**Background**

A maker of process tools needs an equipment front end module: a clean cabinet with a load port for 300 mm pods and a second station for wafers taped on film frames. It takes wafers from either carrier, hands them to the tool and later returns them.

**Goals**

- Build 120 a year.
- Pass 120 pod wafers an hour, centred, turned to their notch and identified. They may arrive 5 mm off centre.
- Repeat placement within 0.2 mm.
- Let an operator change film-frame cassettes while pods are being served.
- Stop if a pod wafer stands 30 mm out of its slot.
- Touch wafers only on the back, with static-dissipative surfaces.
- Keep ISO class 3 air over open wafers, falling at 0.25 m/s or more, above room pressure.

**Constraints**

- Overall at most 1900 wide, 1700 deep and 2600 high; 750 kg.
- Passes a doorway 1200 wide and 2300 high with carrier stations and signal lamp off. Each station is under 100 kg and comes off without lifting gear.
- Pods: SEMI E47.1, E57 and E62, seat 900 above the floor, 9 kg, slot pitch 10; each door key may need 1.7 N m.
- Cassettes: 390 wide, 403 deep, 10 kg, 13 slots at pitch 10, the first 40 above the base. Frames: 400 outside, 1.5 thick, 0.43 kg with wafer.
- Tool opening: 430 x 150, centred 1075 above the floor and 217 right of the module's middle; two 8 mm pins 504 apart.
- Docking may push a hand with at most 140 N.
- Supplies: 220 V single phase, 16 A; air at 5 bar; vacuum at -80 kPa. Room at 20 to 25 °C. SEMI S2 applies.
- The maker assembles in a clean room, has machining, sheet-metal, welding and finishing shops, and can buy castings, mouldings, extrusions, technical ceramics, electronics and motion components.

The designer's answer:

**Two carriers that cannot share a hand**

The first question is whether one fork can serve both carriers. A film frame must be held on its steel ring, so the pads sit 158 to each side of centre and the fork is 340 wide. The ledges in a pod start 128 from centre, so that fork cannot enter. Changing hands would take time from every switch between carriers. I give the robot two arms with their hands one above the other: a narrow wafer fork and a wide frame fork.

Each arm has two equal links of 210. Belts of 44:22 and 16:32 teeth keep the hand on a straight line, so one motor drives each arm. The stroke is 420 x (sin 73° + sin 35°) = 643.

Such a hand moves only through the robot's own axis. The pod port and the frame station are 535 apart. A fixed robot halfway between them would enter the pod at about 23 degrees, and a 300 wafer has little more than 1 mm each side in there. A powered wrist would cure the angle, but the frame arm's wrist would then lie 505 from the axis, beyond the 465 that its links and shoulder can span. That needs longer links and another motor in each arm. I put the robot on a track of 545 instead, so it stands square to each carrier and to the tool.

The folded frame sets the depth. Its centre is 124 from the axis, so a rim of 400 sweeps at most 324. The posts beside the tool's opening are 333 away. That fits a cabinet 850 deep, with at least 9 to spare.

The forks are alumina, for stiffness at small thickness. Between two frames there is 8.5 of free height. The frame fork takes 3.4 with its pads, and I estimate 1 of sag under 0.43 kg. The vacuum groove is machined before firing and closed by a 0.5 backplate. Four pads with 11 mm openings pull 4 x 95 mm² x 0.08 N/mm² = 30 N. Pads, aligner chuck and lift pins are dissipative PEEK. Alumina alone would give the forks' pads no path to earth. So a conductive track is printed and fired on top of each fork, from under its pads to under its steel clamp. Conductive adhesive holds the pads, and the clamp's screws lead on to the metal hand, through threads cut after anodising.

**One slide, five times**

Track, robot lift, pod docking, port door and cassette elevator all need a guided screw drive. I use one arrangement for all: two size 15 rails 190 apart, a 16 mm ball screw and a belt to a motor folded alongside. Stroke, lead and motor are chosen for each axis. With 0.32 N m on a lead of 5, the lift and elevator have 0.32 x 2π / 0.005 x 0.85 = 342 N. A full cassette weighs 100 N and its table plate about 48 N.

Docking is the exception, because a hand can get in the way. Its motor peaks at 0.3 N m on a lead of 16, which gives 100 N. It has no brake, so a person can push the plate back.

The lift carries a drum of 165 through the top of the robot's housing. Sinking at 250 mm/s it displaces 5.3 l/s, which would blow out over the wafers. A 10 l/s fan in the base draws that air down instead.

**Opening the pod**

The port door grips the pod's door with two suction cups and turns its keys. One stepper pushes a slotted bar with 200 N. Each key takes half of that on an arm of at least 20, so it gets 2 N m. The door then backs off 50 on an air cylinder and sinks 350, which leaves its top 35 below the opening.

Two fingers on the door count the wafers as it sinks, so counting takes no robot time. A light beam across the opening trips when a wafer stands out by 18 to 23. Straight fingers, 70 from the middle, would strike a wafer 18 out that the beam had let by. I crank them outward by 36.

**Loading frames beside a working robot**

A cassette inside the main enclosure would stop the robot each time the operator reached in. I give the frames their own station outside the front wall, with a hinged hood and a shutter of 410 x 285 over a window of 392 x 265. The hood stays locked until the shutter is up and the elevator stands. The elevator has its own safety zone, so the robot goes on serving pods. Its 150 stroke lowers all 13 slots past a fixed sensor, which takes 17 to 137.

**Air where the wafers are**

A 1175 x 575 U16 filter fits a standard 1200 x 600 ceiling grid. Its open area of 1135 x 535 at 0.4 m/s passes about 870 m³/h, from two fans. The aligner stands to the left, largely outside that area. A slotted duct takes 40 l/s to it and spreads it over 430 x 308, which gives 0.30 m/s.

The aligner's chuck moves 6 each way in x and y. Pins hold the wafer while the chuck goes to the wafer's centre, takes it and returns. The robot can then use fixed taught points. A line sensor finds the notch and a camera below reads the code.

**Frame, pieces and bought parts**

The cabinet is welded from S235 tube: 50 x 60 posts, 60 x 30 rails and two 60 x 60 x 4 bearers under the robot. At mid-span, 100 N bends one bearer by about 0.07. Aluminium of the same section would give 0.22. Two pads on the bearers are milled in one cut after welding, and the robot's 12 mm bed lies on them.

At 120 a year I avoid dedicated moulds and dies. Panels and doors are laser-cut, mostly 1.5 thick, and folded where they need flanges; but for the large round corners, the inner bend radius equals the gauge. Structural drive parts are mostly milled from aluminium plate, so pockets get round corners and edge holes are drilled in jigs. The arms' shafts and pulleys are turned. The port is built on 15 mm cast tooling plate and the frame station on 10 mm. Each plate hangs on two 8 mm pins, and each station rolls on its own jacking castors.

I buy the rails, screws, motors, strain-wave actuators, cylinders, valves, fans, filter, switchgear, sensors, hinges and locks.

Assembly starts with the welded frame, feet and floors. The operator's door, electrical cabinet, side doors and aligner pedestal follow. The robot slides in from the rear as one unit and gets its energy chain, then come the aligner and the filter unit. Port and frame station are bolted on, and the outer panels close the cabinet last.

**Check against the brief**

Overall size is 1695 x 1527 x 2368 against 1900 x 1700 x 2600: met. With stations and lamp off and the keyboard tray shut, it is 937 deep and under 2090 high: met for the doorway of 1200 x 2300. I estimate 640 kg in all, 57 kg for the port and 80 kg for the frame station. These are inside the limits of 750 and 100 but still to be weighed. The frame station rolls off on four castors without lifting gear: met, but how far it may tip when pushed must be worked out from its centre of gravity. The port has only two castors and must be held upright, and at 57 kg it could fall on someone: missed. It needs a second pair of castors, with both pairs placed so that it stands by itself when unbolted and pushed; the spacing has to be worked out from its centre of gravity. The model that follows has neither these castors nor the air ducts named below, and both hold up its release.

Pod seat height (900), pin pattern (E57), cassette size (390 x 403) and tool opening (430 x 150) are met as drawn. The wafer fork takes 2.7 of the 9.2 between pod wafers: met. Two round holes would take the tool's pins only if their spacing were right within 0.1, so the right one is a slot with 2 to spare each way. The pod's centre lies between its four runners, and cassette and table plate take 148 of the elevator's 342 N, which leaves 194 for arms, saddle and friction. What the robot's lift carries must still be summed against its own 342 N. How far both seats bend under load is to be tested. The docking motor pushes with 100 N, or 118 without losses, against 140, but the impact of the moving pod is to be tested. Wafer slide-out is met at 23 at the latest, against 30. Key torque is 2 N m before friction in the linkage, against 1.7: to be tested. At the ends of the throw, a friction coefficient of 0.15 between pin and slot uses up that margin, so a stronger stepper or longer levers must be worked out first. Centring is met at 6 against 5. Back-only contact is met, as pads, chuck and pins all bear from below. The surfaces are dissipative, and the forks' tracks lead charge from the pads to the metal hands; the resistance from there to earth has to be measured. Changing cassettes during pod work is met by the separate zones; the interlocks are to be tested.

The four mains branches draw 5 + 1.6 + 3.5 + 0.5 = 10.6 A of 16, which leaves 5.4 for the small standby supply: met. Actuators and grippers are chosen for 5 bar and -80 kPa, so what the filter and hoses lose of that is to be tested. Operation at 20 to 25 °C is to be tested.

I estimate 150 wafers an hour. That, the 0.2 placement, identification, air class and overpressure are to be tested. SEMI S2 is to be assessed. Air speed works out at 0.4 and 0.30 m/s, but must be measured at the edges. A taped wafer in line with the frame station reaches 18 beyond the filter's opening, one turned toward the tool about 47, and wafers entering a carrier also leave the area below it. So the goal of 0.25 m/s is not met there: slotted ducts like the aligner's must feed the strips beyond the opening's right, rear and front edges. The ioniser and the light bar hang in their way and must move, and the flow the ducts take from the fans has to be worked out.

Other margins are thin too. The frame arm uses 106 of its 108 degrees to reach the cassette, so the cassette could move outward by less than 5. The frame fork's heights are taught both empty and loaded, as a frame lowers it by about 1. The main switch is on the rear wall, so the tool must leave the left end of that wall free; the buyer has yet to be asked whether it does.

design.py (build123d, millimetres) builds the pieces and their assembly, and ends with product, the parts list, where each made piece names the folder of its shop programs. Its other words: bodies: what moves as one, the first standing still; joins: how the copies of a body hold; joints: a tree, each at 0 in the pose drawn; stops: copies that meet at the end of a range; loops: pins that close a linkage; couples: gears, screws, belts and cables; cables: drawn only; order: each copy with the way it comes from, and how far; show: about six seconds of the product at work; carries: the load of its use; yearly: how many are made in a year; spec: the ratings, loads, sizes and flows of such a product; drives: what moves each axis; tools: tool points with their payload; harnesses: wires and cables with their ends, holds and runs, cut to length. Part 1 of 12:

FILE: design.py
"""Equipment front end module: a clean cabinet with a 300 mm pod port, a hooded film-frame loader,
a twin-arm robot on a track, an aligner and a fan filter unit."""
import math
from contextlib import contextmanager
from functools import cache
from typing import NamedTuple

from build123d import *


def about(size, middle=0):
    """The span of that size about a middle."""
    return (middle - size / 2, middle + size / 2)


def mid(span):
    return (span[0] + span[1]) / 2


def grown(span, by):
    return (min(span) - by, max(span) + by)


def grid(xs, ys, zs):
    """Every point with one of these x, y and z; a single number stands for itself."""
    xs, ys, zs = ([v] if isinstance(v, (int, float)) else v for v in (xs, ys, zs))
    return [(x, y, z) for x in xs for y in ys for z in zs]


def row(count, pitch, middle=0):
    return [middle + (k - (count - 1) / 2) * pitch for k in range(count)]


def polar(radius, degrees):
    return radius * math.cos(math.radians(degrees)), radius * math.sin(math.radians(degrees))


# ==================== Sizes ====================

# A pair of numbers is a span (from, to). Each module has a datum of its own, to which its pieces are drawn.
RIGHT, REAR, UP = Vector(1, 0, 0), Vector(0, 1, 0), Vector(0, 0, 1)
LEFT, FRONT, DOWN = -RIGHT, -REAR, -UP
HERE, CUT = Location(), Mode.SUBTRACT

STEEL, SHEET_STEEL, STAINLESS = "mild steel S235", "steel DC01", "stainless steel 304"
ALUMINIUM, SHEET_ALUMINIUM, TURNED_STAINLESS = "aluminium 6061-T6", "aluminium 5052-H32", "stainless steel 303"
WHITE, GREY, BLACK = "#e4e5e9 paint", "#c3c6cc paint", "#17181a paint"
ANODISED, BRIGHT, NICKEL = "aluminium", "stainless steel", "nickel"
BLACK_PLASTIC, GREY_PLASTIC, WHITE_PLASTIC = "#141416 plastic", "#a9acb1 plastic", "#f2f2f4 plastic"
SKIN, THICK_SKIN = 1.5, 2  # the two sheet gauges
PLAY, SLIP, LEAD_IN = 0.05, 0.02, 0.5  # play a side in running fits; of a shaft in its hub; chamfer before a fit
PRESS = 0.01  # of a bearing in its M6 seat; half of it on its k5 journal
DOWEL_D, DOWEL_HOLE = 4, 3.98
PILOT_L, PILOT_ROOM = 2, 2.5  # a centring spigot is PLAY under its recess, and stops short of the floor

# ISO metric threads: pitch, clearance hole, hexagon key and head of a cap screw
PITCH = {2.5: 0.45, 3: 0.5, 4: 0.7, 5: 0.8, 6: 1, 8: 1.25}
CLEARANCE = {2.5: 2.9, 3: 3.4, 4: 4.5, 5: 5.5, 6: 6.6, 8: 9}
KEY = {2.5: 2, 3: 2.5, 4: 3, 5: 4, 6: 5, 8: 6}
HEAD = {2.5: 4.5, 3: 5.5, 4: 7, 5: 8.5, 6: 10, 8: 13}
CLINCH = {4: (5.4, 7.9, 2)}  # self-clinching nuts: shank, body, height
SCREW_STANDARD = {"Cap": "ISO4762", "Button": "ISO7380", "Sunk": "ISO10642", "Black sunk": "ISO10642", "Set": "ISO4026"}
BEARINGS = {688: (8, 16, 5), 6802: (15, 24, 5), 6805: (25, 37, 7)}  # bore, outside, width
BELT_PITCH, BELT_WIDTH, BELT_BACK, GROOVE_W, GROOVE_DEPTH = 5, 9, 1.14, 3.2, 2.2  # HTD 5M; a belt is drawn as its back

# Where the modules stand
PORT_X, LOADER_X, ALIGNER_X, TRACK_Y = -50, 485, -560, 465
SILL_Z = (125, 185)
SEAT_Z = 900  # carriers' seat over the floor

# Ball-screw slide, common to five axes: x across, y up from its base, z along from the driven end
RAIL_GAUGE, RAIL_SIZE, RAIL_OVERRUN, LEDGE_W, LEDGE_H = 190, 15, 70, 7.5, 3
RAIL_PITCH = 120  # every second hole of a rail is drawn
RUNNER_W, RUNNER_L, RUNNER_SEAT, RUNNER_TOP, RUNNER_HOLES, RUNNER_SPACING = 34, 41, 24, 28, 26, 80
SADDLE_Y, SPINDLE_Y, SPINDLE_D = 48, 24, 16
NUT_L, NUT_W = 42, 52
BUFFER_T, PILLOW_W, PILLOW_H, PILLOW_T, JOURNAL_D, RACE_D, LOCKNUT_PITCH = 4, 56, 42, 20, 10, 15, 0.75
THRUST_Z, FREE_BEARING_W = (-16, 0), 8  # the fixed end's pair of bearings, from its housing's inner end
BELT_TAKE_UP, OVERTRAVEL = (-6.5, 2), 2  # the motor's plate slides in to take the belt and out to tension it; travel beyond a taught end
PILLOW_Z = -NUT_L / 2 - BUFFER_T
SERVO_X, SERVO_Z, SERVO_W, SERVO_PLATE_T, SHAFT_D = 55, PILLOW_Z - PILLOW_T, 40, 6, 8
PULLEY_Z, PULLEY_TEETH, PULLEY_HUB_L = SERVO_Z - SERVO_PLATE_T - 1, 20, 7

# Miniature guide, stepper feed, air cylinder and vane actuator, in the same frame
MINI_W, MINI_H, MINI_PITCH = 12, 8, 50
MINI_RUNNER_W, MINI_RUNNER_L, MINI_TOP, MINI_HOLES = 27, 45, 13, 20
STAGE_T, FEED_Y, STEPPER_W, FEED_BRACKET_T, FEED_BLOCK_L, FEED_LEAD = 6, 28, 35, 8, 14, 2
ROD_Y, ROD_OUT, BARREL_W, BARREL_H, BARREL_DEAD = 18, 10, 32, 30, 35
VANE_D, VANE_L, VANE_SHAFT_D, VANE_WALL = 30, 20, 6, 8
VANE_PORTS, VANE_LEAD = grid(about(12), -4, -VANE_L), (0, 6, -VANE_L)
SWITCH_GAP = 1
HOME_SWITCH_H, BEAM_SENSOR = MINI_TOP - SWITCH_GAP, (26, 12, 8)
BOARD_T, BOARD_L, BOARD_W, BOARD_R, BOARD_HOLE, BOARD_POST_H = 1.6, 120, 80, 2, 3.2, 8
LAMP_BOARD_L, LAMP_BOARD_W, LAMP_SOCKET = 252, 36, (90, -11)
# The control board's sockets: feed, two servos, three steppers, valves, four sensors, ten more inputs, lamp link, interlock
BOARD_SOCKETS = {"J1": (38, -31), "J2": (21, -31), "J3": (9, -31), "J4": (-6, -34), "J5": (-24, -34), "J6": (-42, -34), "J7": (54, 6),
                 "J8": (-45, 34), "J9": (-35, 34), "J10": (-25, 34), "J11": (-15, 34), "J12": (5, 34), "J13": (27, 34), "J14": (41, 34)}
BOARD_PINS = {"J1": ["MOTOR", "LOGIC", "LINK_A", "GUARD1", "GUARD3", "GND", "GND", "LINK_B", "GUARD2", "GUARD4"],
              **{socket: ["+VM", "SERVO_A", "GND", "SERVO_B"] for socket in ("J2", "J3")},
              **{f"J{k + 3}": [f"M{k}{end}" for end in ("A1", "A2", "B2", "B1")] for k in (1, 2, 3)},
              "J7": ["+24V", "VALVE4", "VALVE3", "VALVE2", "VALVE1", "IN16", "IN15", "GND"],
              **{f"J{k + 7}": ["+24V", f"IN{k}", "GND"] for k in (1, 2, 3, 4)},
              "J12": ["+24V", *[f"IN{k}" for k in range(5, 15)], "GND"], "J13": ["+3V3", "SCL", "SDA", "GND"], "J14": [f"GUARD{k}" for k in (1, 2, 3, 4)]}
# Valve island: a row of valves between the inlets and outlets of its air and vacuum galleries
VALVE_XS, VALVE_PORT_Y, VALVE_TOP, GALLERY_X, GALLERY_Y, GALLERY_Z, GALLERY_TOP, ISLAND_W = row(4, 12), 8, 52, 28, 14, 18, 34, 50

# Cabinet: datum on the floor, under the middle of its front face
WIDTH, DEPTH, HEIGHT, CORNER_R = 1605, 850, 2085, 50
POST_W, POST_D, TUBE_W, TUBE_H, TUBE_WALL, HEAVY_WALL, SEAM = 50, 60, 30, 60, 3, 4, 2.5
INNER_X = about(WIDTH - 2 * POST_W)
POST_X = (-WIDTH / 2, INNER_X[0])
STRAP_Z = 1305  # the socket for a wrist strap, beside each side door
SIDE_Y = (POST_D, DEPTH - POST_D)
SIDE_RAIL_X = (INNER_X[0] - TUBE_W, INNER_X[0])
FRONT_RAIL_Y = (25, 25 + TUBE_W)
REAR_RAIL_Y = (DEPTH - SKIN - TUBE_W, DEPTH - SKIN)
HEADER_Z, DECK_RAIL_Z, EAVES_Z = (1362, 1422), (1472, 1532), (1895, 1955)
TOP_RAIL_Z = (HEIGHT - SKIN - TUBE_H, HEIGHT - SKIN)
UPRIGHT_Z = (SILL_Z[1], HEADER_Z[0])
LEFT_UPRIGHT_X, MIDDLE_UPRIGHT_X, REAR_UPRIGHT_X = (-333, -253), (150, 270), (-430, -370)
BEARER_Y = about(RAIL_GAUGE, TRACK_Y)
LOADER_PLATE_W, LOADER_PLATE_Y, LOADER_PLATE_Z, PAD_W = 525, (0, 10), (20, 1414), 40
FOOT_PLATE, FOOT_AT, CASTOR_AT, FOOT_D, FOOT_STUD_D, CASTOR_STEM_D = (185, 180, 12), (30, 32), (145, 140), 150, 30, 16
FLOOR_T, FLOOR_Y = 3, (27, DEPTH - 4)
TRANSFER_W, TRANSFER_H, TRANSFER_AT = 430, 150, (217, 1075)  # opening to the process tool
DOCK_POST_W, DOCK_POST_D, DOCK_POST_T, DOCK_FLANGE_T, DOCK_PIN_D = 70, 50, 3, 25, 8
DOCK_POST_X, DOCK_POST_Z = about(TRANSFER_W + DOCK_POST_W + 4, TRANSFER_AT[0]), (SILL_Z[1] + SKIN, DECK_RAIL_Z[0])
BREAKER_AT, BREAKER_BOX, BREAKER_DIAL, BAY_FAN_AT, ROOM_TAP = (-495, 900), (100, 160, 90), 64, (-590, 390), (560, 88)
MONITOR_W, MONITOR_H, MONITOR_Y, MONITOR_AT = 552, 335, (-44, -6), (-442, 1606)
GAUGE_AT, TOWER_AT, TOWER_D, TOWER_TIER = (604, 1665), (622, 100), 64, 37
TOWER_BODY_Z = (61, 160)
LIFTING_X, LIFTING_D, VENT_D = about(1200), 22, 4  # shackle holes in the top rails, and vents of closed tubes
PANEL_THREAD_D = 22  # IEC 60947-5-1 panel devices, in holes of 22.3
# Doors: datum on the hinge's axis at floor level, x along the door, y inward
DOOR_Y, DOOR_HEEL, DOOR_SWING = (-7, 9), -8, 115
DOOR_INSIDE = DOOR_Y[0] + SKIN
SIDE_DOOR_X = (DOOR_HEEL, DOOR_HEEL + SIDE_Y[1] - SIDE_Y[0] - 2 * SEAM)
LOWER_DOOR_Z, UPPER_DOOR_Z = (SILL_Z[0], 1500), (1503, 1953)
LOWER_HINGES, UPPER_HINGES = (370, 1255), (1600, 1830)
WINDOW_X, WINDOW_Z = about(395, mid(SIDE_DOOR_X)), (1032, 1292)
LATCH_X, CABLE_NOTCH = 641, (20, 132)
SIDE_PULL, LARGE_PULL, SMALL_PULL = (48, 95), (62, 119), (40, 75)
LOWER_PULL_AT, LOWER_LOCK_AT, SMALL_PULL_AT = (LATCH_X, 823), (LATCH_X, 742), (647, 559)
UPPER_PULL_AT, UPPER_LOCK_AT = (LATCH_X, 1709), (LATCH_X, 1630)
LARGE_PLUG_D, LARGE_PLUG_AT, SMALL_PLUG_D, SMALL_PLUG_AT = 62, (632, 1412), 42, (mid(SIDE_DOOR_X), 963)
CAM_Z = (-28, -25)
# Operator's door
OPERATOR_X, OPERATOR_Z = (DOOR_HEEL, 420), (127, 1419.5)
OPERATOR_PULL_AT, OPERATOR_LOCK_AT = (354, 822), (354, 742)
SWITCH_PLATE_L, SWITCH_PLATE_T, SWITCH_REACH, SWITCH_SETTING = 120, 8, 10, 5
CONTROLS_X, CONTROLS_Z = (82, 357), (1174, 1377)
CONTROLS_Y = (DOOR_INSIDE, DOOR_INSIDE + THICK_SKIN)
STOP_BUTTON_AT, BUTTON_SPOTS = (117, 1302), [(x, 1191) for x in row(5, 49, 216.5)]
HATCH_X, HATCH_Z, HATCH_GAP, HATCH_SWING = (212, 341), (1247, 1357), 1.5, 95
RECESS_X, RECESS_Z, RECESS_BACK = (17, 400), (909, 1079), 53
TRAY_AXIS_Z, TRAY_W, TRAY_Y, TRAY_Z, TRAY_OPEN = 917, 377, (DOOR_Y[0], 38), (-5, 156), 73
CATCH_H = RECESS_BACK - SKIN - TRAY_Y[1]
LEAF_DROP, SMALL_LEAF_DROP = 5.5, 3  # from a leaf hinge's axis to its seat
HEEL_X, HEEL_T, HEEL_Y, HEEL_L = TRAY_W / 2 - SKIN - 2, 4, (-2.5, 9.5), 40
STAY_R, STAY_W, STAY_T = 13, 8, 3
STAY_ANGLE = HATCH_SWING + math.degrees(math.asin((SMALL_LEAF_DROP + THICK_SKIN + DOWEL_D / 2) / STAY_R))
# Electrical cabinet and fan filter unit
CABINET_X, CABINET_Y, CABINET_Z = (-752, -334), (56, 244), (SILL_Z[1] + FLOOR_T, DECK_RAIL_Z[0])
GEAR_W, GEAR_Z, GEAR_T, GEAR_RISE, GEAR_FOOT = 392, (300, 1378), 2.5, 16.5, 28
AMPLIFIER_ROW, AMPLIFIER_H = 830, 150
DIN_ROWS, DUCT_ROWS = (375, 565, 1102, 1280, AMPLIFIER_ROW), (465, 665, 995, 1210, 1350)
DUCT_W, DUCT_H, DUCT_X, DUCT_Z, DUCT_SLOTS = 40, 80, 173, (320, 1370), row(19, 15)
ROW_L = 2 * DUCT_X - DUCT_W
POWER_TIER, SIGNAL_TIER, MOTOR_TIER = 18, 42, 105  # heights of terminals and wires over the gear plate
LARGE_HOLE, SMALL_HOLE, CORD_HOLE = 40, 25, 20  # for grommets
PEG_HOLE = 6  # for parts that snap in
ENTRY_D = 30  # for the lines to the port and the loader
TIE_RAIL_X, TIE_RAIL_Y, TIE_RAIL_Z = (20, 50), RECESS_BACK + 4, (800, 1130)
FILTER_L, FILTER_W, FILTER_H, GRID_L, GRID_W, FILTER_X = 1175, 575, 70, 1200, 600, 50
GASKET_FREE, GASKET_T = 6, 4  # a foam gasket under the filter and one over it, each squeezed by a third as the plenum is screwed down
FILTER_LEDGE = FILTER_H + 2 * GASKET_T
PLENUM_H, FAN_PITCH, FAN_SEAT, FAN_STRAP_T = 270, 580, 116, 3
GRILLE_D, GRILLE_SLOT, GRILLE_PITCH = 205, 8, 11
COLUMN_FAN_SIZE, BAY_FAN_SIZE = (60, 15), (120, 25)
SPREADER_X, SPREADER_Y, SPREADER_Z = (INNER_X[0], -280), (300, (DEPTH + GRID_W - TUBE_W) / 2), (1360, DECK_RAIL_Z[1] - 1)
BAY_COVER_X, BAY_COVER_Y, BAY_COVER_Z, BAY_SKIRT_FOOT = (-750, -325), (256, 815), (460, 480), 315
BAY_LID_REAR, COVER_LEDGE_W, COVER_LEDGE_T = SIDE_Y[1] - 8, 280, 3  # the lid draws out between the left door's posts
AIR_SET_X = -734  # the regulator stands just inside that door, with its gauge to it

# Robot: datum on its axis at floor level, facing the pod port
ROBOT = Pos(PORT_X, TRACK_Y, 0)
BED_X, BED_W, BED_Z, BED_PAD_W = (-150, 630), 220, (SILL_Z[1] + 3, SILL_Z[1] + 15), 40
TRACK_OVERTRAVEL, LIFT_STROKE = 5, 340
GUARD_X, GUARD_Y, GUARD_TOP, GUARD_FOOT = (-82, -61), (-22, 76.5), BED_Z[1] + 46, 20
ROBOT_W, ROBOT_Y = 240, (-115, 165)
ROBOT_BASE_Z = (BED_Z[1] + SADDLE_Y, BED_Z[1] + SADDLE_Y + 15)
SPINE_Y = (ROBOT_Y[1] - 15, ROBOT_Y[1])
CROWN_Z, CROWN_POST_X, CROWN_POST_Y = (755, 763), (91, 111), (-45, -35)
# The track's energy chain lies behind the bed, with its bend to the left; its cables plug into a box on the spine
CHAIN_Y, CHAIN_W, CHAIN_H, CHAIN_R, CHAIN_PITCH, CHAIN_BEND_X, CHAIN_LINKS = 222, 52, 28, 63, 30, -125, (10, 1)
CHAIN_ZS = about(2 * CHAIN_R, SILL_Z[1] + SKIN + CHAIN_H / 2 + CHAIN_R)
CHAIN_ENDS = [CHAIN_BEND_X + links * CHAIN_PITCH for links in CHAIN_LINKS]
JUNCTION_X, JUNCTION_Z, SPINE_ENTRY = (35, 105), (270, 358), (52, 287)
LIFT_NUT_Z = 341
LIFT_SADDLE_Y = (SPINE_Y[0] - SADDLE_Y - 12, SPINE_Y[0] - SADDLE_Y)
SADDLE_W, SADDLE_L = 228, 132
LIFT_SHELF_Z = (315, 327)
GUSSET_X, GUSSET_T = 71, 10
SWING_D, SWING_TOP, SWING_BORE, SWING_PILOT_D, OUTPUT_PILOT_D = 128, 410, 22, 80, 40
DRUM_D, DRUM_WALL, DRUM_Z = 165, 10, (SWING_TOP + 12, 770)
DRUM_BORE = DRUM_D - 2 * DRUM_WALL
DRUM_SEAT_D = DRUM_BORE + 1  # both ends of the tube are bored true
TURRET_D, TURRET_Z = 180, (DRUM_Z[1] - PILOT_L, DRUM_Z[1] + 10)
# Arms: heights from the turret's top. Equal links with belts of 2:1 and 1:2 keep each hand on a straight line
SHOULDER_X, LINK, ARM_BACK, ARM_OUT = 45, 210, 35, 73
SHOULDER_TEETH, HUB_TEETH, ELBOW_TEETH, WRIST_TEETH = 44, 22, 16, 32
SHOULDER_PULLEY_H, LINK_FLOOR, POST_FLANGE, HUB_D, CIRCLIP_GROOVE, POST_TIP_D = 36, 5, 6, 44, 14.3, 14.9
CIRCLIP_LUG, CIRCLIP_ROOM = 3.6, 23  # DIN 471 asks for 22.6 round a ring of 15
ARM_DRIVE_PILOT_D, SHOULDER_PILOT_D, SHAFT_PILOT_D, POST_PILOT_D, HUB_PILOT_D = 31, 64, 9, 12, 28
IDLER_D, IDLER_STUD_D, UPPER_IDLER, FOREARM_IDLER = 22, 5, (LINK / 2, 18.8), (LINK / 2, 9.7)  # where each belt is taut
VACUUM_BORE, ARM_TUBE_D, SHOULDER_PORT_Z, ELBOW_TOP, UNION_D, UNION_PORT_Z, WRIST_SPIGOT = 6, 3, 40, 79.5, 14, 82, 11
UPPER_ARM_R, UPPER_ARM_Z, UPPER_BELT_Z = (43.5, 32), (8, 43), 22
ARM_LID_Z = (UPPER_ARM_Z[1], UPPER_ARM_Z[1] + 6)
BELT_WAY = 5  # round the elbow hub, so that a belt 3.8 thick goes down past it
ARM_POCKET_R, IDLER_PLUG_AT = (37.5, 23.5), (108, 12)
FOREARM_R, FOREARM_Z, FOREARM_BELT_Z = (32, 34), (56, 88), 69.2
RIM_T, ELBOW_RIM, WRIST_RIM, RIM_PRESS, WRIST_RIM_PRESS = 1, (17, 29), (42, 55), 0.05, 0.1  # belt flanges: seat and outside
HUB_Z = (UPPER_ARM_Z[0] + LINK_FLOOR + POST_FLANGE + 1, FOREARM_Z[0])
WRIST_Z = (FOREARM_Z[0] + LINK_FLOOR + POST_FLANGE + 1, 99)
# Hands: from the top of the wrist, reaching toward -y
WAFER_REACH, WAFER_HAND_Z, WAFER_FORK_Z, PAD_TOP = 330, (10, 18), (18, 20.2), 20.7
FRAME_REACH, FRAME_HAND_Z, FRAME_FORK_T, YOKE_T, YOKE_X, BACKPLATE_T = 365, (30, 42), 2.9, 15, (115, 130), 0.5
FRAME_FORK_Z = (FRAME_HAND_Z[1], FRAME_HAND_Z[1] + FRAME_FORK_T)
WAFER_D, WAFER_T = 300, 0.775
FORK_PADS = [(-52, -60), (52, -60), (0, 85)]  # from the wafer's centre

# Pod port: datum on the floor under its middle, in the cabinet's front face
PORT_W, PORT_PLATE_Y, PORT_Z = 470, (10, 25), (40, 1384)
PORT_FACE = PORT_PLATE_Y[0]
FASCIA_Y, FASCIA_FOOT, FASCIA_WINDOW_W, FASCIA_WINDOW_Z, FASCIA_POST_H = -12, 227, 398, (876, 1239), 20
FASCIA_SPOTS = [(x, z) for x in about(442) for z in (370, 660, 847, 1272)]
LAMP_D, LAMP_Z, LAMP_COLOURS = 19, 1311, ("Green", "Blue", "Yellow", "Yellow", "Yellow", "Red", "Green", "Green")
LAMP_SPOTS = [(x, LAMP_Z) for x in row(len(LAMP_COLOURS), 30)]
SKIRT_W, SKIRT_FRONT, SKIRT_Z, SKIRT_R = 370, -298, (85, 773), 25
SKIRT_PULL, SKIRT_PULL_AT, SKIRT_PANE, SKIRT_PANE_AT = (57, 84), (0, 236), (220, 60), (40, 607)
SHELF_Z, SHELF_COVER_Y, NOSE_CORNER_Y, NOSE_TIP = (775, 873), (-386, -22), -458, (84, -490)
SHELF_CHEEK_X = (SKIRT_W / 2 - SKIN - 10, SKIRT_W / 2 - SKIN)
DOCK_Z, DOCK_STROKE, CLAMP_Y = (SEAT_Z - 15, SEAT_Z), 70, -36
CLAMP_L, CLAMP_LIFT, POD_LIP, CLAMP_PLAY = 40, 9, 9, 0.2  # the clamp rises through the seated pod's slot, and then turns over its lips
CLAMP_HEAD, CLAMP_BOSS_D, CLAMP_FLATS = (13, 32, 3), 12, 5
CLAMP_HEAD_Z = about(CLAMP_HEAD[2], VANE_WALL + POD_LIP + CLAMP_PLAY - CLAMP_LIFT + CLAMP_HEAD[2] / 2)
CLAMP_FLATS_Z = (CLAMP_HEAD_Z[0] - 4.5, CLAMP_HEAD_Z[0] - 2)
SHELF_BASE_Z = (DOCK_Z[0] - SADDLE_Y - 12, DOCK_Z[0] - SADDLE_Y)
TOE_Y, TOE_Z, ROLLER_X, ROLLER_AT = (PORT_FACE - 12, PORT_FACE), (PORT_Z[0], SKIRT_Z[0] - 2), 150, (-150, 50)
ROLLER_D, ROLLER_W, ROLLER_TRAIL, ROLLER_STEM_D, ROLLER_STEM_PITCH = 50, 16, 16, 12, 1.75
ROLLER_SEAT_Z, ROLLER_STEM_TOP, ROLLER_ARM_T = (90, 110), 135, 25
# SEMI E57 kinematic coupling and E62 door interface, from the wafers' axis on the seat
POD_FACE, POD_DOOR_Z, POD_DOOR = 166, 166.5, (365, 307)
POD_Y, CARRIER_LIFT = PORT_FACE - POD_FACE, 40
COUPLING_SPOTS, PIN_CROWN = [(-115, 80), (115, 80), (0, -120)], [(6, 7.7), (3.5, 11), (1, 13)]
SEAT_SENSOR_SPOTS = [(-135, 20), (135, 20), (30, -165)]
KEY_X, KEY_Z = 129, SEAT_Z + POD_DOOR_Z
CUP_SPOTS = [(-70, KEY_Z + 105), (70, KEY_Z - 105)]
PORT_DOOR_W, PORT_DOOR_Y, PORT_DOOR_Z, PORT_DOOR_FLOOR = 370, (PORT_FACE, 67), about(312, KEY_Z), PORT_FACE + 10
PORT_OPENING_Z, BEAM_POCKET = grown(PORT_DOOR_Z, 3), 8.5
DATUM_PIN_D, DATUM_SPOTS = 8, [(x, 140) for x in about(330)]  # the port hangs on two pins in the sill
DOOR_PANE, DOOR_PANE_Z = (216, 100), 1044
# Door drives
KEY_THROW, KEY_BAR_Z, KEY_FEED_Z, KEY_LEVER_Z = 40, 1118, 1162, (-37, -30)
KEY_HOUSING_D, KEY_HOUSING_Z, KEY_FLANGE_Z, KEY_BIT_Z = 22, (-29, -3), (-14, -10), (3.4, 6.4)
CUP_RECESS, CUP_FLOOR, CUP_PROUD, CUP_BORE, DOOR_PIN_PILOT_D = 4, 1.5, 1, 11, 8
DOOR_BOSS_Y = (PORT_FACE + 8.5, PORT_FACE + 16.5)  # the registration pins' threads
MAPPER_X, MAPPER_Y, MAPPER_L, MAPPER_DROP = 70, 42, 108, 32
MAPPER_CRANK, MAPPER_SCAN = 36, 258  # the fingers are cranked outward, past any wafer that the slide-out beam lets by
DOOR_DROP, DOOR_NUT_Z, DOOR_RETRACT, DOOR_ARM_X, DOOR_ARM_T, DOOR_ARM_Z = 350, 680, 50, 135, 10, (625, 675)
DOOR_SADDLE_Y = (PORT_FACE - SADDLE_Y - 12, PORT_FACE - SADDLE_Y)
DOOR_ENTRY, ARM_EDGE_TIES, MAPPER_LEADS, LAMP_LEAD_Z = (118, 44), (-62, 34), [(-50, 56), (50, 56)], 800
RETRACT_BED_Z, DOOR_YOKE_Y = (620, 632), (-199, -108)
DOOR_YOKE_Z = (RETRACT_BED_Z[1] + MINI_TOP, RETRACT_BED_Z[1] + MINI_TOP + 10)

# Hooded loader: datum on the floor under its middle, in the cabinet's front face
LOADER_W, LOADER_FRONT, LOADER_BODY_Z, LOADER_DECK_T = 478, -633, (440, 887), 3
LOADER_DECK = LOADER_BODY_Z[1] + LOADER_DECK_T
HEAD_COVER_Y, HEAD_COVER_TOP, LOADER_WINDOW_W, LOADER_WINDOW_Z = -65, 1389, 392, (912, 1177)
CHEEK_T, CHEEK_R, THROAT_Y, THROAT_Z, TOE_FRONT, TOE_BOTTOM = 10, 25, -169, (140, 360), -594, 57
APRON_FRONT, COLUMN_FRONT, COLUMN_R, TIE_SIZE = LOADER_FRONT + THICK_SKIN, -258, 15, 16
BETWEEN_CHEEKS = LOADER_W - 2 * CHEEK_T
TOE_SPOTS = [(-388 + 157 * k, 97 - 9 * k) for k in (-1, 0, 1)]
TIE_SPOTS = [(y, 431) for y in row(3, 160, -393)] + TOE_SPOTS[::2]
TIE_INSET = SKIN + TIE_SIZE / 2
ROLLER_BAR_W, ROLLER_BAR_Y, ROLLER_BAR_SEAT = 40, (TOE_SPOTS[1][0], -70), 3  # the bars are housed so deep in the cheeks
LOADER_DATUM_SPOTS = [(x, mid(SILL_Z)) for x in about(330)]
TABLE_W, TABLE_Y, TABLE_Z, TABLE_ARM_X = 420, (-510, -77), (SEAT_Z - 10, SEAT_Z), 50
BULKHEAD_Y, BULKHEAD_Z, ELEVATOR_STROKE, ELEVATOR_NUT_Z = (-55, -45), (450, 760), 150, 680
ELEVATOR_SADDLE_Y = (BULKHEAD_Y[0] - SADDLE_Y - 12, BULKHEAD_Y[0] - SADDLE_Y)
SHUTTER_W, SHUTTER_Y, SHUTTER_Z, SHUTTER_STROKE = 410, (-4, -1), (898, 1183), 280
CASSETTE_W, CASSETTE_Y, CASSETTE_H, CASSETTE_SLOTS, FIRST_SLOT, SLOT_PITCH, FRAME_Y = 390, (-495, -92), 195, 13, 40, 10, -297
NEST_W, NEST_H, NEST_LEAD, NEST_REACH, NEST_PLAY, NEST_TIP_R = 14, 15, 8, 36, 0.3, 1
NEST_L = CASSETTE_Y[1] - CASSETTE_Y[0] + 2 * NEST_PLAY
BEAM_Y = CASSETTE_Y[1] + 7  # the slide-out beam passes between the cassette's mouth and the deck's edge
# Hood: the lid's datum is on its hinge
HOOD_HINGE, HOOD_SLOPE, HOOD_SWING, HOOD_SIDE_T = (-208, 1281.5), 19, 80, 4
HOOD_TOP = HOOD_HINGE[1] - LEAF_DROP
LID_W, LID_FRONT, LID_BOTTOM, LID_FLANGE, LID_WINDOW_W = 494, -552 - HOOD_HINGE[0], 903 - HOOD_HINGE[1], 20, 458
LID_SLOPE_L = (-LID_FRONT + polar(LEAF_DROP, HOOD_SLOPE)[1]) / math.cos(math.radians(HOOD_SLOPE))
LID_BROW = -polar(LID_SLOPE_L, HOOD_SLOPE)[1] - polar(LEAF_DROP, HOOD_SLOPE)[0]
LID_FRONT_WINDOW, LID_SLOPE_WINDOW = (LID_BOTTOM + 35, LID_BROW - 18), (20 - LID_SLOPE_L, -30)
RIB_T, RIB_DEPTH, RIB_BROW_DEPTH = 4, 24, 30  # the lid's side ribs, measured from its outer face
RIB_X = LID_W / 2 - THICK_SKIN - RIB_T / 2
HOOD_BUTTON_AT, HOOD_BUTTON_HOLE = (-208, -566), 12
STRUT_TOP, STRUT_FOOT, STRUT_X, STRUT_EYE_W = (-195, 1239), (-475, 927), 251, 16
STRUT_BLOCK_REAR, STRUT_BLOCK_TOP = -150, 1264
STRUT_L = math.dist(STRUT_TOP, STRUT_FOOT)

# Aligner: datum on the floor under its chuck
PEDESTAL_W, PEDESTAL_Z, PEDESTAL_PLATE_T = 90, (CABINET_Z[0] + 10, 890), 10
ALIGNER_BASE_X, ALIGNER_W, ALIGNER_BASE_Z, ALIGNER_TOP = (-190, 110), 260, (900, 910), 1030
CENTRING, CENTRING_REACH = (-6, 6), 27
X_STAGE_Z = (ALIGNER_BASE_Z[1] + MINI_TOP, ALIGNER_BASE_Z[1] + MINI_TOP + STAGE_T)
Y_STAGE_Z = (X_STAGE_Z[1] + MINI_TOP, X_STAGE_Z[1] + MINI_TOP + STAGE_T)
CHUCK_D, CHUCK_Z, CHUCK_MOTOR_H = 60, (1032, 1070), 70
PIN_STROKE, PIN_CIRCLE, PIN_POST_X, PIN_POST_TOP, PIN_TIP = 25, 110, (-122, -110), 975, 1050
PIN_RING_Z = (PIN_POST_TOP + ROD_OUT, PIN_POST_TOP + ROD_OUT + 8)
PIN_TABLE_W, PIN_TABLE_Y, PIN_TABLE_L, PIN_RAIL_W = 28, (BARREL_H + 0.5, BARREL_H + 11), 60, 9
SENSOR_POST_X, SENSOR_Z = (-188, -168), (1040, 1108)
READER_W, READER_Y, READER_Z = 55, (-ALIGNER_W / 2 - SKIN - 41, -ALIGNER_W / 2 - SKIN), (925, 1045)
ALIGNER_ENTRY_D, STAGE_ENTRY, PIN_ENTRY, SENSOR_ENTRY = 24, (90, 0), (-95, 48), (-178, 42)


# ==================== Features ====================

def bolt_circle(d, count, z, start=45):
    return [(*polar(d / 2, start + 360 * k / count), z) for k in range(count)]


def facing(origin, y_way, z_way):
    """The place whose own y and z point these ways."""
    return Plane(origin, x_dir=y_way.cross(z_way), z_dir=z_way).location


def outline(corners):
    """Sketch of a polygon; a corner is (u, v) or (u, v, radius)."""
    with BuildSketch() as sketch:
        Polygon(*[c[:2] for c in corners], align=None)
        for radius in sorted({c[2] for c in corners if len(c) > 2 and c[2]}):
            spots = [c[:2] for c in corners if c[2:] == (radius,)]
            fillet([v for v in sketch.vertices() if any(math.dist((v.X, v.Y), s) < 1e-4 for s in spots)], radius)
    return sketch.sketch


def mirrored(corners):
    """The corners of a polygon that is symmetric in u, from those of one half."""
    return [*corners, *[(-c[0], *c[1:]) for c in reversed(corners)]]


def lozenge(r1, r2, length):
    """Sketch of two circles, at the origin and along x, joined by their tangents."""
    angle = math.degrees(math.acos((r1 - r2) / length))
    (x1, y1), (x2, y2) = polar(r1, angle), polar(r2, angle)
    with BuildSketch() as sketch:
        with BuildLine():
            ThreePointArc((x1, y1), (-r1, 0), (x1, -y1))
            Line((x1, -y1), (length + x2, -y2))
            ThreePointArc((length + x2, -y2), (length + r2, 0), (length + x2, y2))
            Line((length + x2, y2), (x1, y1))
        make_face()
    return sketch.sketch


def prism(axis, span, shape, mode=Mode.ADD, spots=((0, 0),)):
    """Extrudes a sketch, or a list of corners, over a span of the axis, once at each spot. (u, v) are X: y, z; Y: x, z; Z: x, y."""
    plane, way = {"X": (Plane.YZ, RIGHT), "Y": (Plane.XZ, REAR), "Z": (Plane.XY, UP)}[axis]
    sketch = outline(shape) if isinstance(shape, list) else shape
    solid = extrude(plane.location * sketch, abs(span[1] - span[0]), dir=way, mode=Mode.PRIVATE)
    add([Pos(way * min(span) + plane.from_local_coords(tuple(spot[:2]))) * solid for spot in spots], mode=mode)


def pads(axis, span, size, spots, radius=0, mode=Mode.ADD):
    """A pattern of rectangles with round corners, extruded along the axis."""
    with BuildSketch() as sketch:
        RectangleRounded(*size, radius) if radius else Rectangle(*size)
    prism(axis, span, sketch.sketch, mode, spots)


def block(xs, ys, zs, mode=Mode.ADD, radius=0, axis="Z"):
    """A block over three spans; its edges along the axis may be rounded."""
    span, us, vs = {"X": (xs, ys, zs), "Y": (ys, xs, zs), "Z": (zs, xs, ys)}[axis]
    pads(axis, span, (abs(us[1] - us[0]), abs(vs[1] - vs[0])), [(mid(us), mid(vs))], radius, mode)


def rounds(axis, span, d, spots=((0, 0),), mode=Mode.ADD):
    """Round bosses, or with CUT holes, along the axis."""
    with BuildSketch() as sketch:
        Circle(d / 2)
    prism(axis, span, sketch.sketch, mode, spots)


def bore(axis, span, d, spots=((0, 0),)):
    rounds(axis, span, d, spots, CUT)


def hexagon(span, across_flats, mode=Mode.ADD):
    with BuildSketch() as sketch:
        RegularPolygon(across_flats / 2, 6, major_radius=False)
    prism("Z", span, sketch.sketch, mode)


def turned(profile, mode=Mode.ADD):
    """Revolves corners (radius, z) about z."""
    revolve(Plane.XZ * outline(profile), Axis.Z, mode=mode)


def stepped(start, *steps, mode=Mode.ADD, chamfers=(0, 0)):
    """A stepped shaft or bore along z from start; each step is (diameter, the z at which it ends). chamfers: at its start and its end."""
    rim = []
    for d, end in steps:
        rim += [(d / 2, rim[-1][1] if rim else start), (d / 2, end)]
    for size in chamfers:
        (r, z), (_, inward) = rim[:2]
        if size:
            rim[:1] = [(r + (size if mode == CUT else -size), z), (r, z + math.copysign(size, inward - z))]
        rim.reverse()
    turned([(0, start), *rim, (0, steps[-1][1])], mode)


def seat_d(number):
    return BEARINGS[number][1] - PRESS


def journal_d(number):
    return BEARINGS[number][0] + PRESS / 2


def box_tube(axis, xs, ys, zs, wall=3):
    block(xs, ys, zs, radius=wall, axis=axis)
    block(*[s if a == axis else grown(s, -wall) for a, s in zip("XYZ", (xs, ys, zs))], CUT)


def folded(axis, span, path, t=SKIN):
    """Sheet bent along a path, with the metal on the path's left. Bends have an inner radius of t, or a corner's own."""
    ways = [(Vector(b[:2]) - Vector(a[:2])).normalized() for a, b in zip(path, path[1:])]
    near, far = [], []
    for corner, before, after in zip(path, [ways[0], *ways], [*ways, ways[-1]]):
        turn, inner = before.cross(after).Z, corner[2] if len(corner) > 2 else t
        radii = (0, 0) if abs(turn) < 1e-6 else (inner + t, inner) if turn > 0 else (inner, inner + t)
        other = Vector(corner[:2]) + UP.cross(before + after) * (t / (1 + before.dot(after)))
        near.append((*corner[:2], radii[0]))
        far.append((other.X, other.Y, radii[1]))
    prism(axis, span, near + far[::-1])


def pan(axis, depth, us, vs, t=SKIN, lips=(None,) * 4):
    """A tray of sheet, to its outside sizes: the face lies at depth[0] on the axis, and four flanges reach depth[1].
    lips: other ends for the flanges at low u, high u, low v, high v; one that ends at depth[0] is left off."""
    face, ends = depth[0], [depth[1] if lip is None else lip for lip in lips]
    u_axis, v_axis = [a for a in "XYZ" if a != axis]
    for across, along, span, other, own, beside in ((u_axis, v_axis, us, vs, ends[:2], ends[2:]), (v_axis, u_axis, vs, us, ends[2:], ends[:2])):
        path = list(dict.fromkeys([(span[0], own[0]), (span[0], face), (span[1], face), (span[1], own[1])]))
        path = path if depth[1] > face else path[::-1]
        path = path if across < axis else [p[::-1] for p in reversed(path)]
        folded(along, (other[0] + 2 * t * (beside[0] != face), other[1] - 2 * t * (beside[1] != face)), path, t)


def pulley_d(teeth):
    """Outside diameter of an HTD 5M pulley."""
    return teeth * BELT_PITCH / math.pi - BELT_BACK


def pulley_grooves(span, teeth):
    with BuildSketch() as sketch:
        with PolarLocations(pulley_d(teeth) / 2, teeth):
            SlotOverall(2 * GROOVE_DEPTH, GROOVE_W)
    prism("Z", span, sketch.sketch, CUT)


def waisted(r1, r2, length, spot, r):
    """Sketch of a lozenge whose upper side is pressed in by a circle at the spot."""
    (x, y), far, down = spot, Vector(length, 0), -math.degrees(math.acos((r1 - r2) / length))
    first = math.degrees(math.atan2(y, x) + math.acos((r1 + r) / math.hypot(x, y)))
    second = math.degrees(math.atan2(y, x - length) - math.acos((r2 + r) / math.hypot(x - length, y)))
    with BuildSketch() as sketch:
        with BuildLine():
            arcs = [ThreePointArc(polar(r1, first), (-r1, 0), polar(r1, down)),
                    ThreePointArc(far + polar(r2, down), (length + r2, 0), far + polar(r2, second)),
                    ThreePointArc(Vector(spot) - polar(r, second), (x, y - r), Vector(spot) - polar(r, first))]
            for before, after in zip(arcs, [*arcs[1:], arcs[0]]):
                Line(before @ 1, after @ 0)
        make_face()
    return sketch.sketch


def belt(teeth, other_teeth, centres, idler=None):
    """A closed belt round a pulley at the origin and one along x; an idler may press on its back."""
    with BuildPart() as part:
        for back, mode in ((BELT_BACK, Mode.ADD), (0, CUT)):
            sizes = pulley_d(teeth) / 2 + back, pulley_d(other_teeth) / 2 + back, centres
            prism("Z", (0, BELT_WIDTH), waisted(*sizes, idler, IDLER_D / 2 + BELT_BACK - back) if idler else lozenge(*sizes), mode)
    return part.part


class Screws(NamedTuple):
    """A pattern of like screws: each passes through grip, and its head may lie sunk in a counterbore."""
    kind: str
    d: float
    length: float
    grip: float
    places: tuple
    sunk: float = 0

    def at(self, *places):
        return self._replace(places=tuple(place * own for place in places for own in self.places))

    def seen_from(self, place):
        return self.at(place.inverse())

    def threads(self):
        """The tapped holes, as a bought unit lists them."""
        depths = (self.grip, self.length + 1.5 * PITCH[self.d])
        return [thread(False, self.d, PITCH[self.d], *[(p * Pos(0, 0, -z)).position for z in depths]) for p in self.places]


def screws(kind, d, length, grip, out, seats, sunk=0):
    """Screws whose heads bear at the seats, and look toward out."""
    return Screws(kind, d, length, grip, tuple(Plane(seat, z_dir=out).location for seat in seats), sunk)


def numbers(vector):
    return [round(v, 5) + 0 for v in vector]


def thread(male, d, pitch, start, end):
    return {"male": male, "d": d, "pitch": pitch, "from": numbers(start), "to": numbers(end)}


@cache
def screw_hole(kind, d, length, grip, sunk, through):
    """Counterbore or countersink, clearance hole, thread, and the tap drill's run-out."""
    pitch, clear = PITCH[d], CLEARANCE[d] / 2
    if kind == "Set":
        profile = [(0, sunk), (d / 2, sunk), (d / 2, -length - 2), (0, -length - 2)]
    else:
        if SCREW_STANDARD[kind] == "ISO10642":
            profile = [(0, 0), (1.12 * d, 0), (clear, clear - 1.12 * d)]
        elif sunk:
            profile = [(0, sunk), (HEAD[d] / 2 + 0.5, sunk), (HEAD[d] / 2 + 0.5, 0), (clear, 0)]
        else:
            profile = [(0, 0), (clear, 0)]
        profile = [*profile, (clear, -grip), (d / 2, -grip)] if grip else [(0, 0), (d / 2, 0)]
        tapped, drilled, core = length + 1.5 * pitch, length + 3.5 * pitch, (d - pitch) / 2
        if through:
            profile += [(d / 2, -drilled - d / 2), (0, -drilled - d / 2)]
        else:
            profile += [(d / 2, -tapped), (core, -tapped), (core, -drilled), (0, -drilled)]
    with BuildPart() as tool:
        turned(profile)
    return tool.part


def holes(part, *patterns):
    """Drills the piece for screws. It gets the share of each hole that lies in it; a thread that would leave only a skin runs through."""
    solid, tools = part.part.solids()[0], []
    for s in patterns:
        beyond = Pos(0, 0, -s.length - 3.5 * PITCH[s.d] - s.d / 2)
        tools += [p * screw_hole(s.kind, s.d, s.length, s.grip, s.sunk, not solid.is_inside((p * beyond).position)) for p in s.places]
    add(tools, mode=CUT)


def clinch_holes(*patterns):
    """Holes for the self-clinching nuts that these screws go into, in sheet of the thicker gauge."""
    for s in patterns:
        with Locations(*[p * Pos(0, 0, -s.grip - THICK_SKIN / 2) for p in s.places]):
            Cylinder(CLINCH[s.d][0] / 2, THICK_SKIN, mode=CUT)


def through(d, *spots, depth=2 * THICK_SKIN):
    """Holes through a wall, along the z of each place."""
    with Locations(*spots):
        Cylinder(d / 2, 2 * depth, mode=CUT)


def cable_hole(d, depth, ease=1.5):
    """A way for cables and hoses down through a plate, chamfered at both mouths."""
    r = d / 2
    with BuildPart() as tool:
        turned([(0, 0), (r + ease, 0), (r, -ease), (r, ease - depth), (r + ease, -depth), (0, -depth)])
    return tool.part


def tie_slots(name, wall=3):
    """Two slots, or in plate two holes, at each place where a harness is tied to the piece."""
    with Locations(*[p * Pos(0, y, 0) for p in tie_places[name] for y in about(10)]):
        Box(7, 4, 2 * wall, mode=CUT) if wall <= 3 else Cylinder(CLEARANCE[5] / 2, 2 * wall, mode=CUT)


class Device(NamedTuple):
    """A device on a TS35 rail, with rows of terminals in its top and bottom faces."""
    width: float
    height: float
    depth: float
    poles: int
    tiers: tuple

    def pole_xs(self):
        return row(self.poles, self.width / self.poles)


class Slide(NamedTuple):
    """A ball-screw slide: its place, its stroke, and where on the stroke the saddle is drawn."""
    place: Location
    stroke: float
    drawn: float

    def saddle(self):
        return self.place * Pos(0, 0, self.drawn)

    def pillows(self):
        return [self.place * Pos(0, SPINDLE_Y, PILLOW_Z), self.place * Pos(0, SPINDLE_Y, self.stroke - PILLOW_Z) * Rot(0, 180, 0)]

    def rails(self):
        return [self.place * Pos(x, 0, self.stroke / 2) for x in about(RAIL_GAUGE)]

    def rail_length(self):
        return self.stroke + 2 * RAIL_OVERRUN

    def rail_screws(self):
        count = int((self.rail_length() - 20) // RAIL_PITCH) + 1
        return screws("Cap", 4, 16, 9.5, REAR, grid(0, 9.5, row(count, RAIL_PITCH)), sunk=6)

    def dowels(self):
        """Two pins against which the first rail is set, on a plate that has no ledge."""
        return [self.rails()[0] * facing((-(RAIL_SIZE + DOWEL_D) / 2, -12, z), UP, REAR) for z in about(self.rail_length() - 40)]

    def base_screws(self):
        return self.rail_screws().at(*self.rails()), PILLOW_SCREWS.at(*self.pillows())

    def saddle_screws(self):
        return RISER_SCREWS.at(*[self.saddle() * Pos(x, 0, 0) for x in about(RAIL_GAUGE)]), NUT_SCREWS.at(self.saddle() * ON_SPINDLE)


class Guide(NamedTuple):
    """Miniature rails side by side at xs, each with its runners, which travel over a span from the place. Two dowels stop them."""
    place: Location
    xs: tuple
    runners: int
    travel: tuple

    def rails(self):
        return [self.place * Pos(x, 0, mid(self.travel)) for x in self.xs]

    def runner_places(self):
        return [self.place * Pos(p) for p in grid(self.xs, 0, row(self.runners, MINI_RUNNER_L + 1))]

    def dowels(self):
        reach = (self.runners * (MINI_RUNNER_L + 1) - 1) / 2 + 2
        return [self.place * facing((self.xs[0] + 10.5, -6, z), UP, REAR) for z in grown(self.travel, reach)]

    def base_screws(self):
        return mini_rail_screws(self.runners).at(*self.rails())

    def stage_screws(self, kind="Cap", grip=STAGE_T, sunk=0):
        return screws(kind, 3, 10, grip, REAR, [(v, MINI_TOP + grip, v) for v in about(MINI_HOLES)], sunk).at(*self.runner_places())


def mini_rail_screws(runners):
    return screws("Cap", 3, 10, 3.5, REAR, grid(0, 3.5, row(runners + 1, MINI_PITCH)), sunk=5)


def dowel_holes(guide, depth=6):
    with Locations(*guide.dowels()):
        Cylinder(DOWEL_HOLE / 2, depth, align=(Align.CENTER, Align.CENTER, Align.MIN), mode=CUT)


def slots(axis, span, d, travel, spots):
    """Holes that are drawn out along u over the travel."""
    with BuildSketch() as sketch, Locations((mid(travel), 0)):
        SlotCenterToCenter(abs(travel[1] - travel[0]), d)
    prism(axis, span, sketch.sketch, CUT, spots)


def barrel_screws(stroke):
    return screws("Cap", 4, 30, 23, REAR, [(11.5, 23, -7), (-11.5, 23, 7 - stroke - BARREL_DEAD)], sunk=7)


def barrel_ports(stroke):
    """The hose ports in a cylinder's side: behind the piston, and before it."""
    return grid(-BARREL_W / 2, ROD_Y, (-19 - stroke, -17))


pieces = {}


def piece_name(function):
    return function.__name__.removeprefix("make_").replace("_", " ").capitalize()


def made(material, finish, **words):
    """Enters the piece that a function makes in the parts list."""
    def enter(function):
        pieces[piece_name(function)] = {"folder": function.__name__.removeprefix("make_"), "material": material, "finish": finish, **words}
        return function
    return enter


def bought(unit, grams, finish, material=STEEL, name=None, **words):
    """Enters a bought piece in the parts list."""
    def enter(function):
        pieces[name or piece_name(function)] = {"bought": unit, "grams": grams, "finish": finish, "material": material, **words}
        return function
    return enter


# ==================== Places and screw patterns ====================

# Drive parts that several modules share
ON_SPINDLE = Pos(0, SPINDLE_Y, 0)
SERVO_PLACE = Pos(SERVO_X, SPINDLE_Y, SERVO_Z) * Rot(0, 180, 0)
SERVO_CAP, SERVO_SIDE = SERVO_PLACE * Pos(0, 0, -110), SERVO_PLACE * Pos(0, -19, -100)  # where a servo's cable may leave it
PILLOW_SCREWS = screws("Cap", 5, 40, 33, REAR, grid(about(44), 33 - SPINDLE_Y, -PILLOW_T / 2), sunk=10)

RUNNER_SCREWS = screws("Cap", 4, 30, 25, REAR, grid(about(RUNNER_HOLES), RUNNER_TOP + 25, 0), sunk=12)
RISER_SCREWS = RUNNER_SCREWS.at(*[Pos(0, 0, z) for z in about(RUNNER_SPACING)])
NUT_SCREWS = screws("Cap", 5, 16, 5, REAR, grid(about(40), SADDLE_Y - SPINDLE_Y + 5, 12), sunk=12)
SERVO_SCREWS = screws("Cap", 4, 12, SERVO_PLATE_T, UP, bolt_circle(46, 2, SERVO_PLATE_T))
SERVO_PLATE_SPOTS = grid(-14.5, about(29), -PILLOW_T - SERVO_PLATE_T)  # beside the pulley, clear of the belt
SERVO_PLATE_SCREWS = screws("Cap", 4, 12, SERVO_PLATE_T, DOWN, SERVO_PLATE_SPOTS)
PULLEY_SET_SCREW = screws("Set", 4, 6, 0, REAR, [(0, SHAFT_D / 2 - 0.5 + 6, PULLEY_HUB_L / 2)], sunk=3)
MINI_RUNNER_SCREWS = Guide(HERE, (0,), 1, (0, 0)).stage_screws()
STEPPER_SCREWS = screws("Sunk", 3, 12, FEED_BRACKET_T, UP, [(v, FEED_Y + v, FEED_BRACKET_T) for v in about(26)])
FEED_BRACKET_SCREWS = screws("Cap", 3, 12, 7, REAR, grid(about(42), 7, FEED_BRACKET_T / 2))
FEED_BLOCK_SCREWS = screws("Cap", 3, 20, 15, REAR, grid(about(20), MINI_TOP + STAGE_T + 15, 0), sunk=3)
VANE_SCREWS = screws("Sunk", 3, 12, VANE_WALL, UP, bolt_circle(22, 2, VANE_WALL, start=0))
HOME_SWITCH_SCREW = screws("Button", 3, 10, 4, UP, [(0, -6, 4)])
BEAM_SCREWS = screws("Cap", 3, 10, 4.5, UP, grid(about(16), 0, 4.5), sunk=4)
BOARD_SPOTS = [p[:2] for p in grid(about(BOARD_L - 10), about(BOARD_W - 10), 0)]
BOARD_POST_STUD = screws("Cap", 3, 6, 1, UP, [(0, 0, 1)])  # the post's own stud
BOARD_POSTS = [Pos(*spot) for spot in BOARD_SPOTS]
BOARD_STUDS = BOARD_POST_STUD.at(*BOARD_POSTS)


def on_face(spot, y, turn=0):
    """A place on a face that looks to the front, with z outward."""
    return facing((spot[0], y, spot[1]), UP, FRONT) * Rot(0, 0, turn)


# Cabinet. Its right side is the left one turned round
SIDES = [HERE, Pos(0, DEPTH, 0) * Rot(0, 0, 180)]
HINGE_OFFSET = SEAM - DOOR_HEEL
SIDE_DOOR = facing((-WIDTH / 2 - DOOR_Y[0], SIDE_Y[1] - HINGE_OFFSET, 0), RIGHT, UP)
OPERATOR_DOOR = Pos(INNER_X[0] + HINGE_OFFSET, -DOOR_Y[0], 0)
DOOR_HINGE_SCREWS = screws("Cap", 5, 16, 4, RIGHT, grid(4 - HINGE_OFFSET, 33, about(24)))
CORNERS = [side * Pos(-WIDTH / 2, y, SILL_Z[0] - FOOT_PLATE[2] / 2) * Rot(flip, 0, 0) for side in SIDES for y, flip in ((0, 0), (DEPTH, 180))]
CORNICE_SCREWS = screws("Button", 5, 10, SKIN, UP, grid(mid(SIDE_RAIL_X), about(500, DEPTH / 2), EAVES_Z[1] + SKIN))
PANEL_TOP_SCREWS = screws("Button", 5, 10, SKIN, UP, grid(row(3, 660), FRONT_RAIL_Y[0] + 7, HEIGHT))
PANEL_FOOT_SCREWS = screws("Button", 5, 10, SKIN, UP, grid(row(3, 470, 190), mid(FRONT_RAIL_Y), HEADER_Z[1] + SKIN))
ROOF_SCREWS = screws("Button", 5, 10, SKIN, UP, grid(about(900), (FRONT_RAIL_Y[1] - 7, mid(REAR_RAIL_Y)), HEIGHT))
REAR_UPPER_SCREWS = screws("Button", 5, 10, SKIN, REAR, grid(row(3, 700), DEPTH, (DECK_RAIL_Z[1] - 14, mid(TOP_RAIL_Z))))
REAR_LOWER_SCREWS = screws("Button", 5, 10, SKIN, REAR, grid(row(3, 690), DEPTH, (mid(SILL_Z), DECK_RAIL_Z[0] + 14)) + grid(mid(REAR_UPRIGHT_X), DEPTH, (600, 1050)))
DOCK_POSTS = [Pos(x, 0, 0) for x in DOCK_POST_X]
DOCK_POST_FOOT_SCREWS = screws("Cap", 6, 16, DOCK_POST_T + SKIN, UP, [(0, mid(REAR_RAIL_Y) - 4, DOCK_POST_Z[0] + DOCK_POST_T)])
DOCK_POST_TOP_SCREWS = screws("Cap", 6, 16, DOCK_POST_T, DOWN, [(0, mid(REAR_RAIL_Y) - 4, DOCK_POST_Z[1] - DOCK_POST_T)])
DOCK_FLANGE_SCREWS = screws("Cap", 5, 16, 10 + SKIN, REAR, grid(0, DEPTH + 10, about(176, TRANSFER_AT[1])), sunk=DOCK_FLANGE_T - 10)
INLETS = MAINS_INLET, HOST_INLET, AIR_INLET, VACUUM_INLET = [facing((x, DEPTH, z), UP, REAR) for x, z in ((BREAKER_AT[0], 1100), (-698, 370), (AIR_SET_X, 288), (-352, 288))]
BREAKER, BAY_FAN = on_face(BREAKER_AT, REAR_RAIL_Y[1]), on_face(BAY_FAN_AT, REAR_RAIL_Y[1])
BREAKER_SCREWS = screws("Button", 4, 8, SKIN, DOWN, [(-40, -70, -SKIN), (40, 70, -SKIN)])
BAY_FAN_SCREWS = screws("Button", 4, 8, SKIN, DOWN, [(v, v, -SKIN) for v in about(105)])
FLOOR_SCREWS = screws("Button", 5, 10, SKIN, UP, grid((-190, 630), (mid(FRONT_RAIL_Y), mid(REAR_RAIL_Y)), SILL_Z[1] + SKIN))
BAY_FLOOR_SCREWS = screws("Button", 5, 10, FLOOR_T, UP, grid(-700, (mid(FRONT_RAIL_Y), mid(REAR_RAIL_Y)), CABINET_Z[0]))
TROUGH_SCREWS = screws("Button", 5, 10, THICK_SKIN, DOWN, grid((-738, -622), BEARER_Y, SILL_Z[0] - THICK_SKIN))
MAT_TRAY_SCREWS = screws("Cap", 5, 40, 21.5, DOWN, grid(about(240, -470), mid(FRONT_RAIL_Y) + 3, SILL_Z[0] - 21.5))
CABINET_FOOT_SCREWS = screws("Button", 5, 10, THICK_SKIN, UP, grid(about(340, mid(CABINET_X)), 125, CABINET_Z[0] + THICK_SKIN))
CABINET_TOP_SCREWS = screws("Button", 5, 10, THICK_SKIN, DOWN, grid(about(340, mid(CABINET_X)), 125, CABINET_Z[1] - THICK_SKIN))
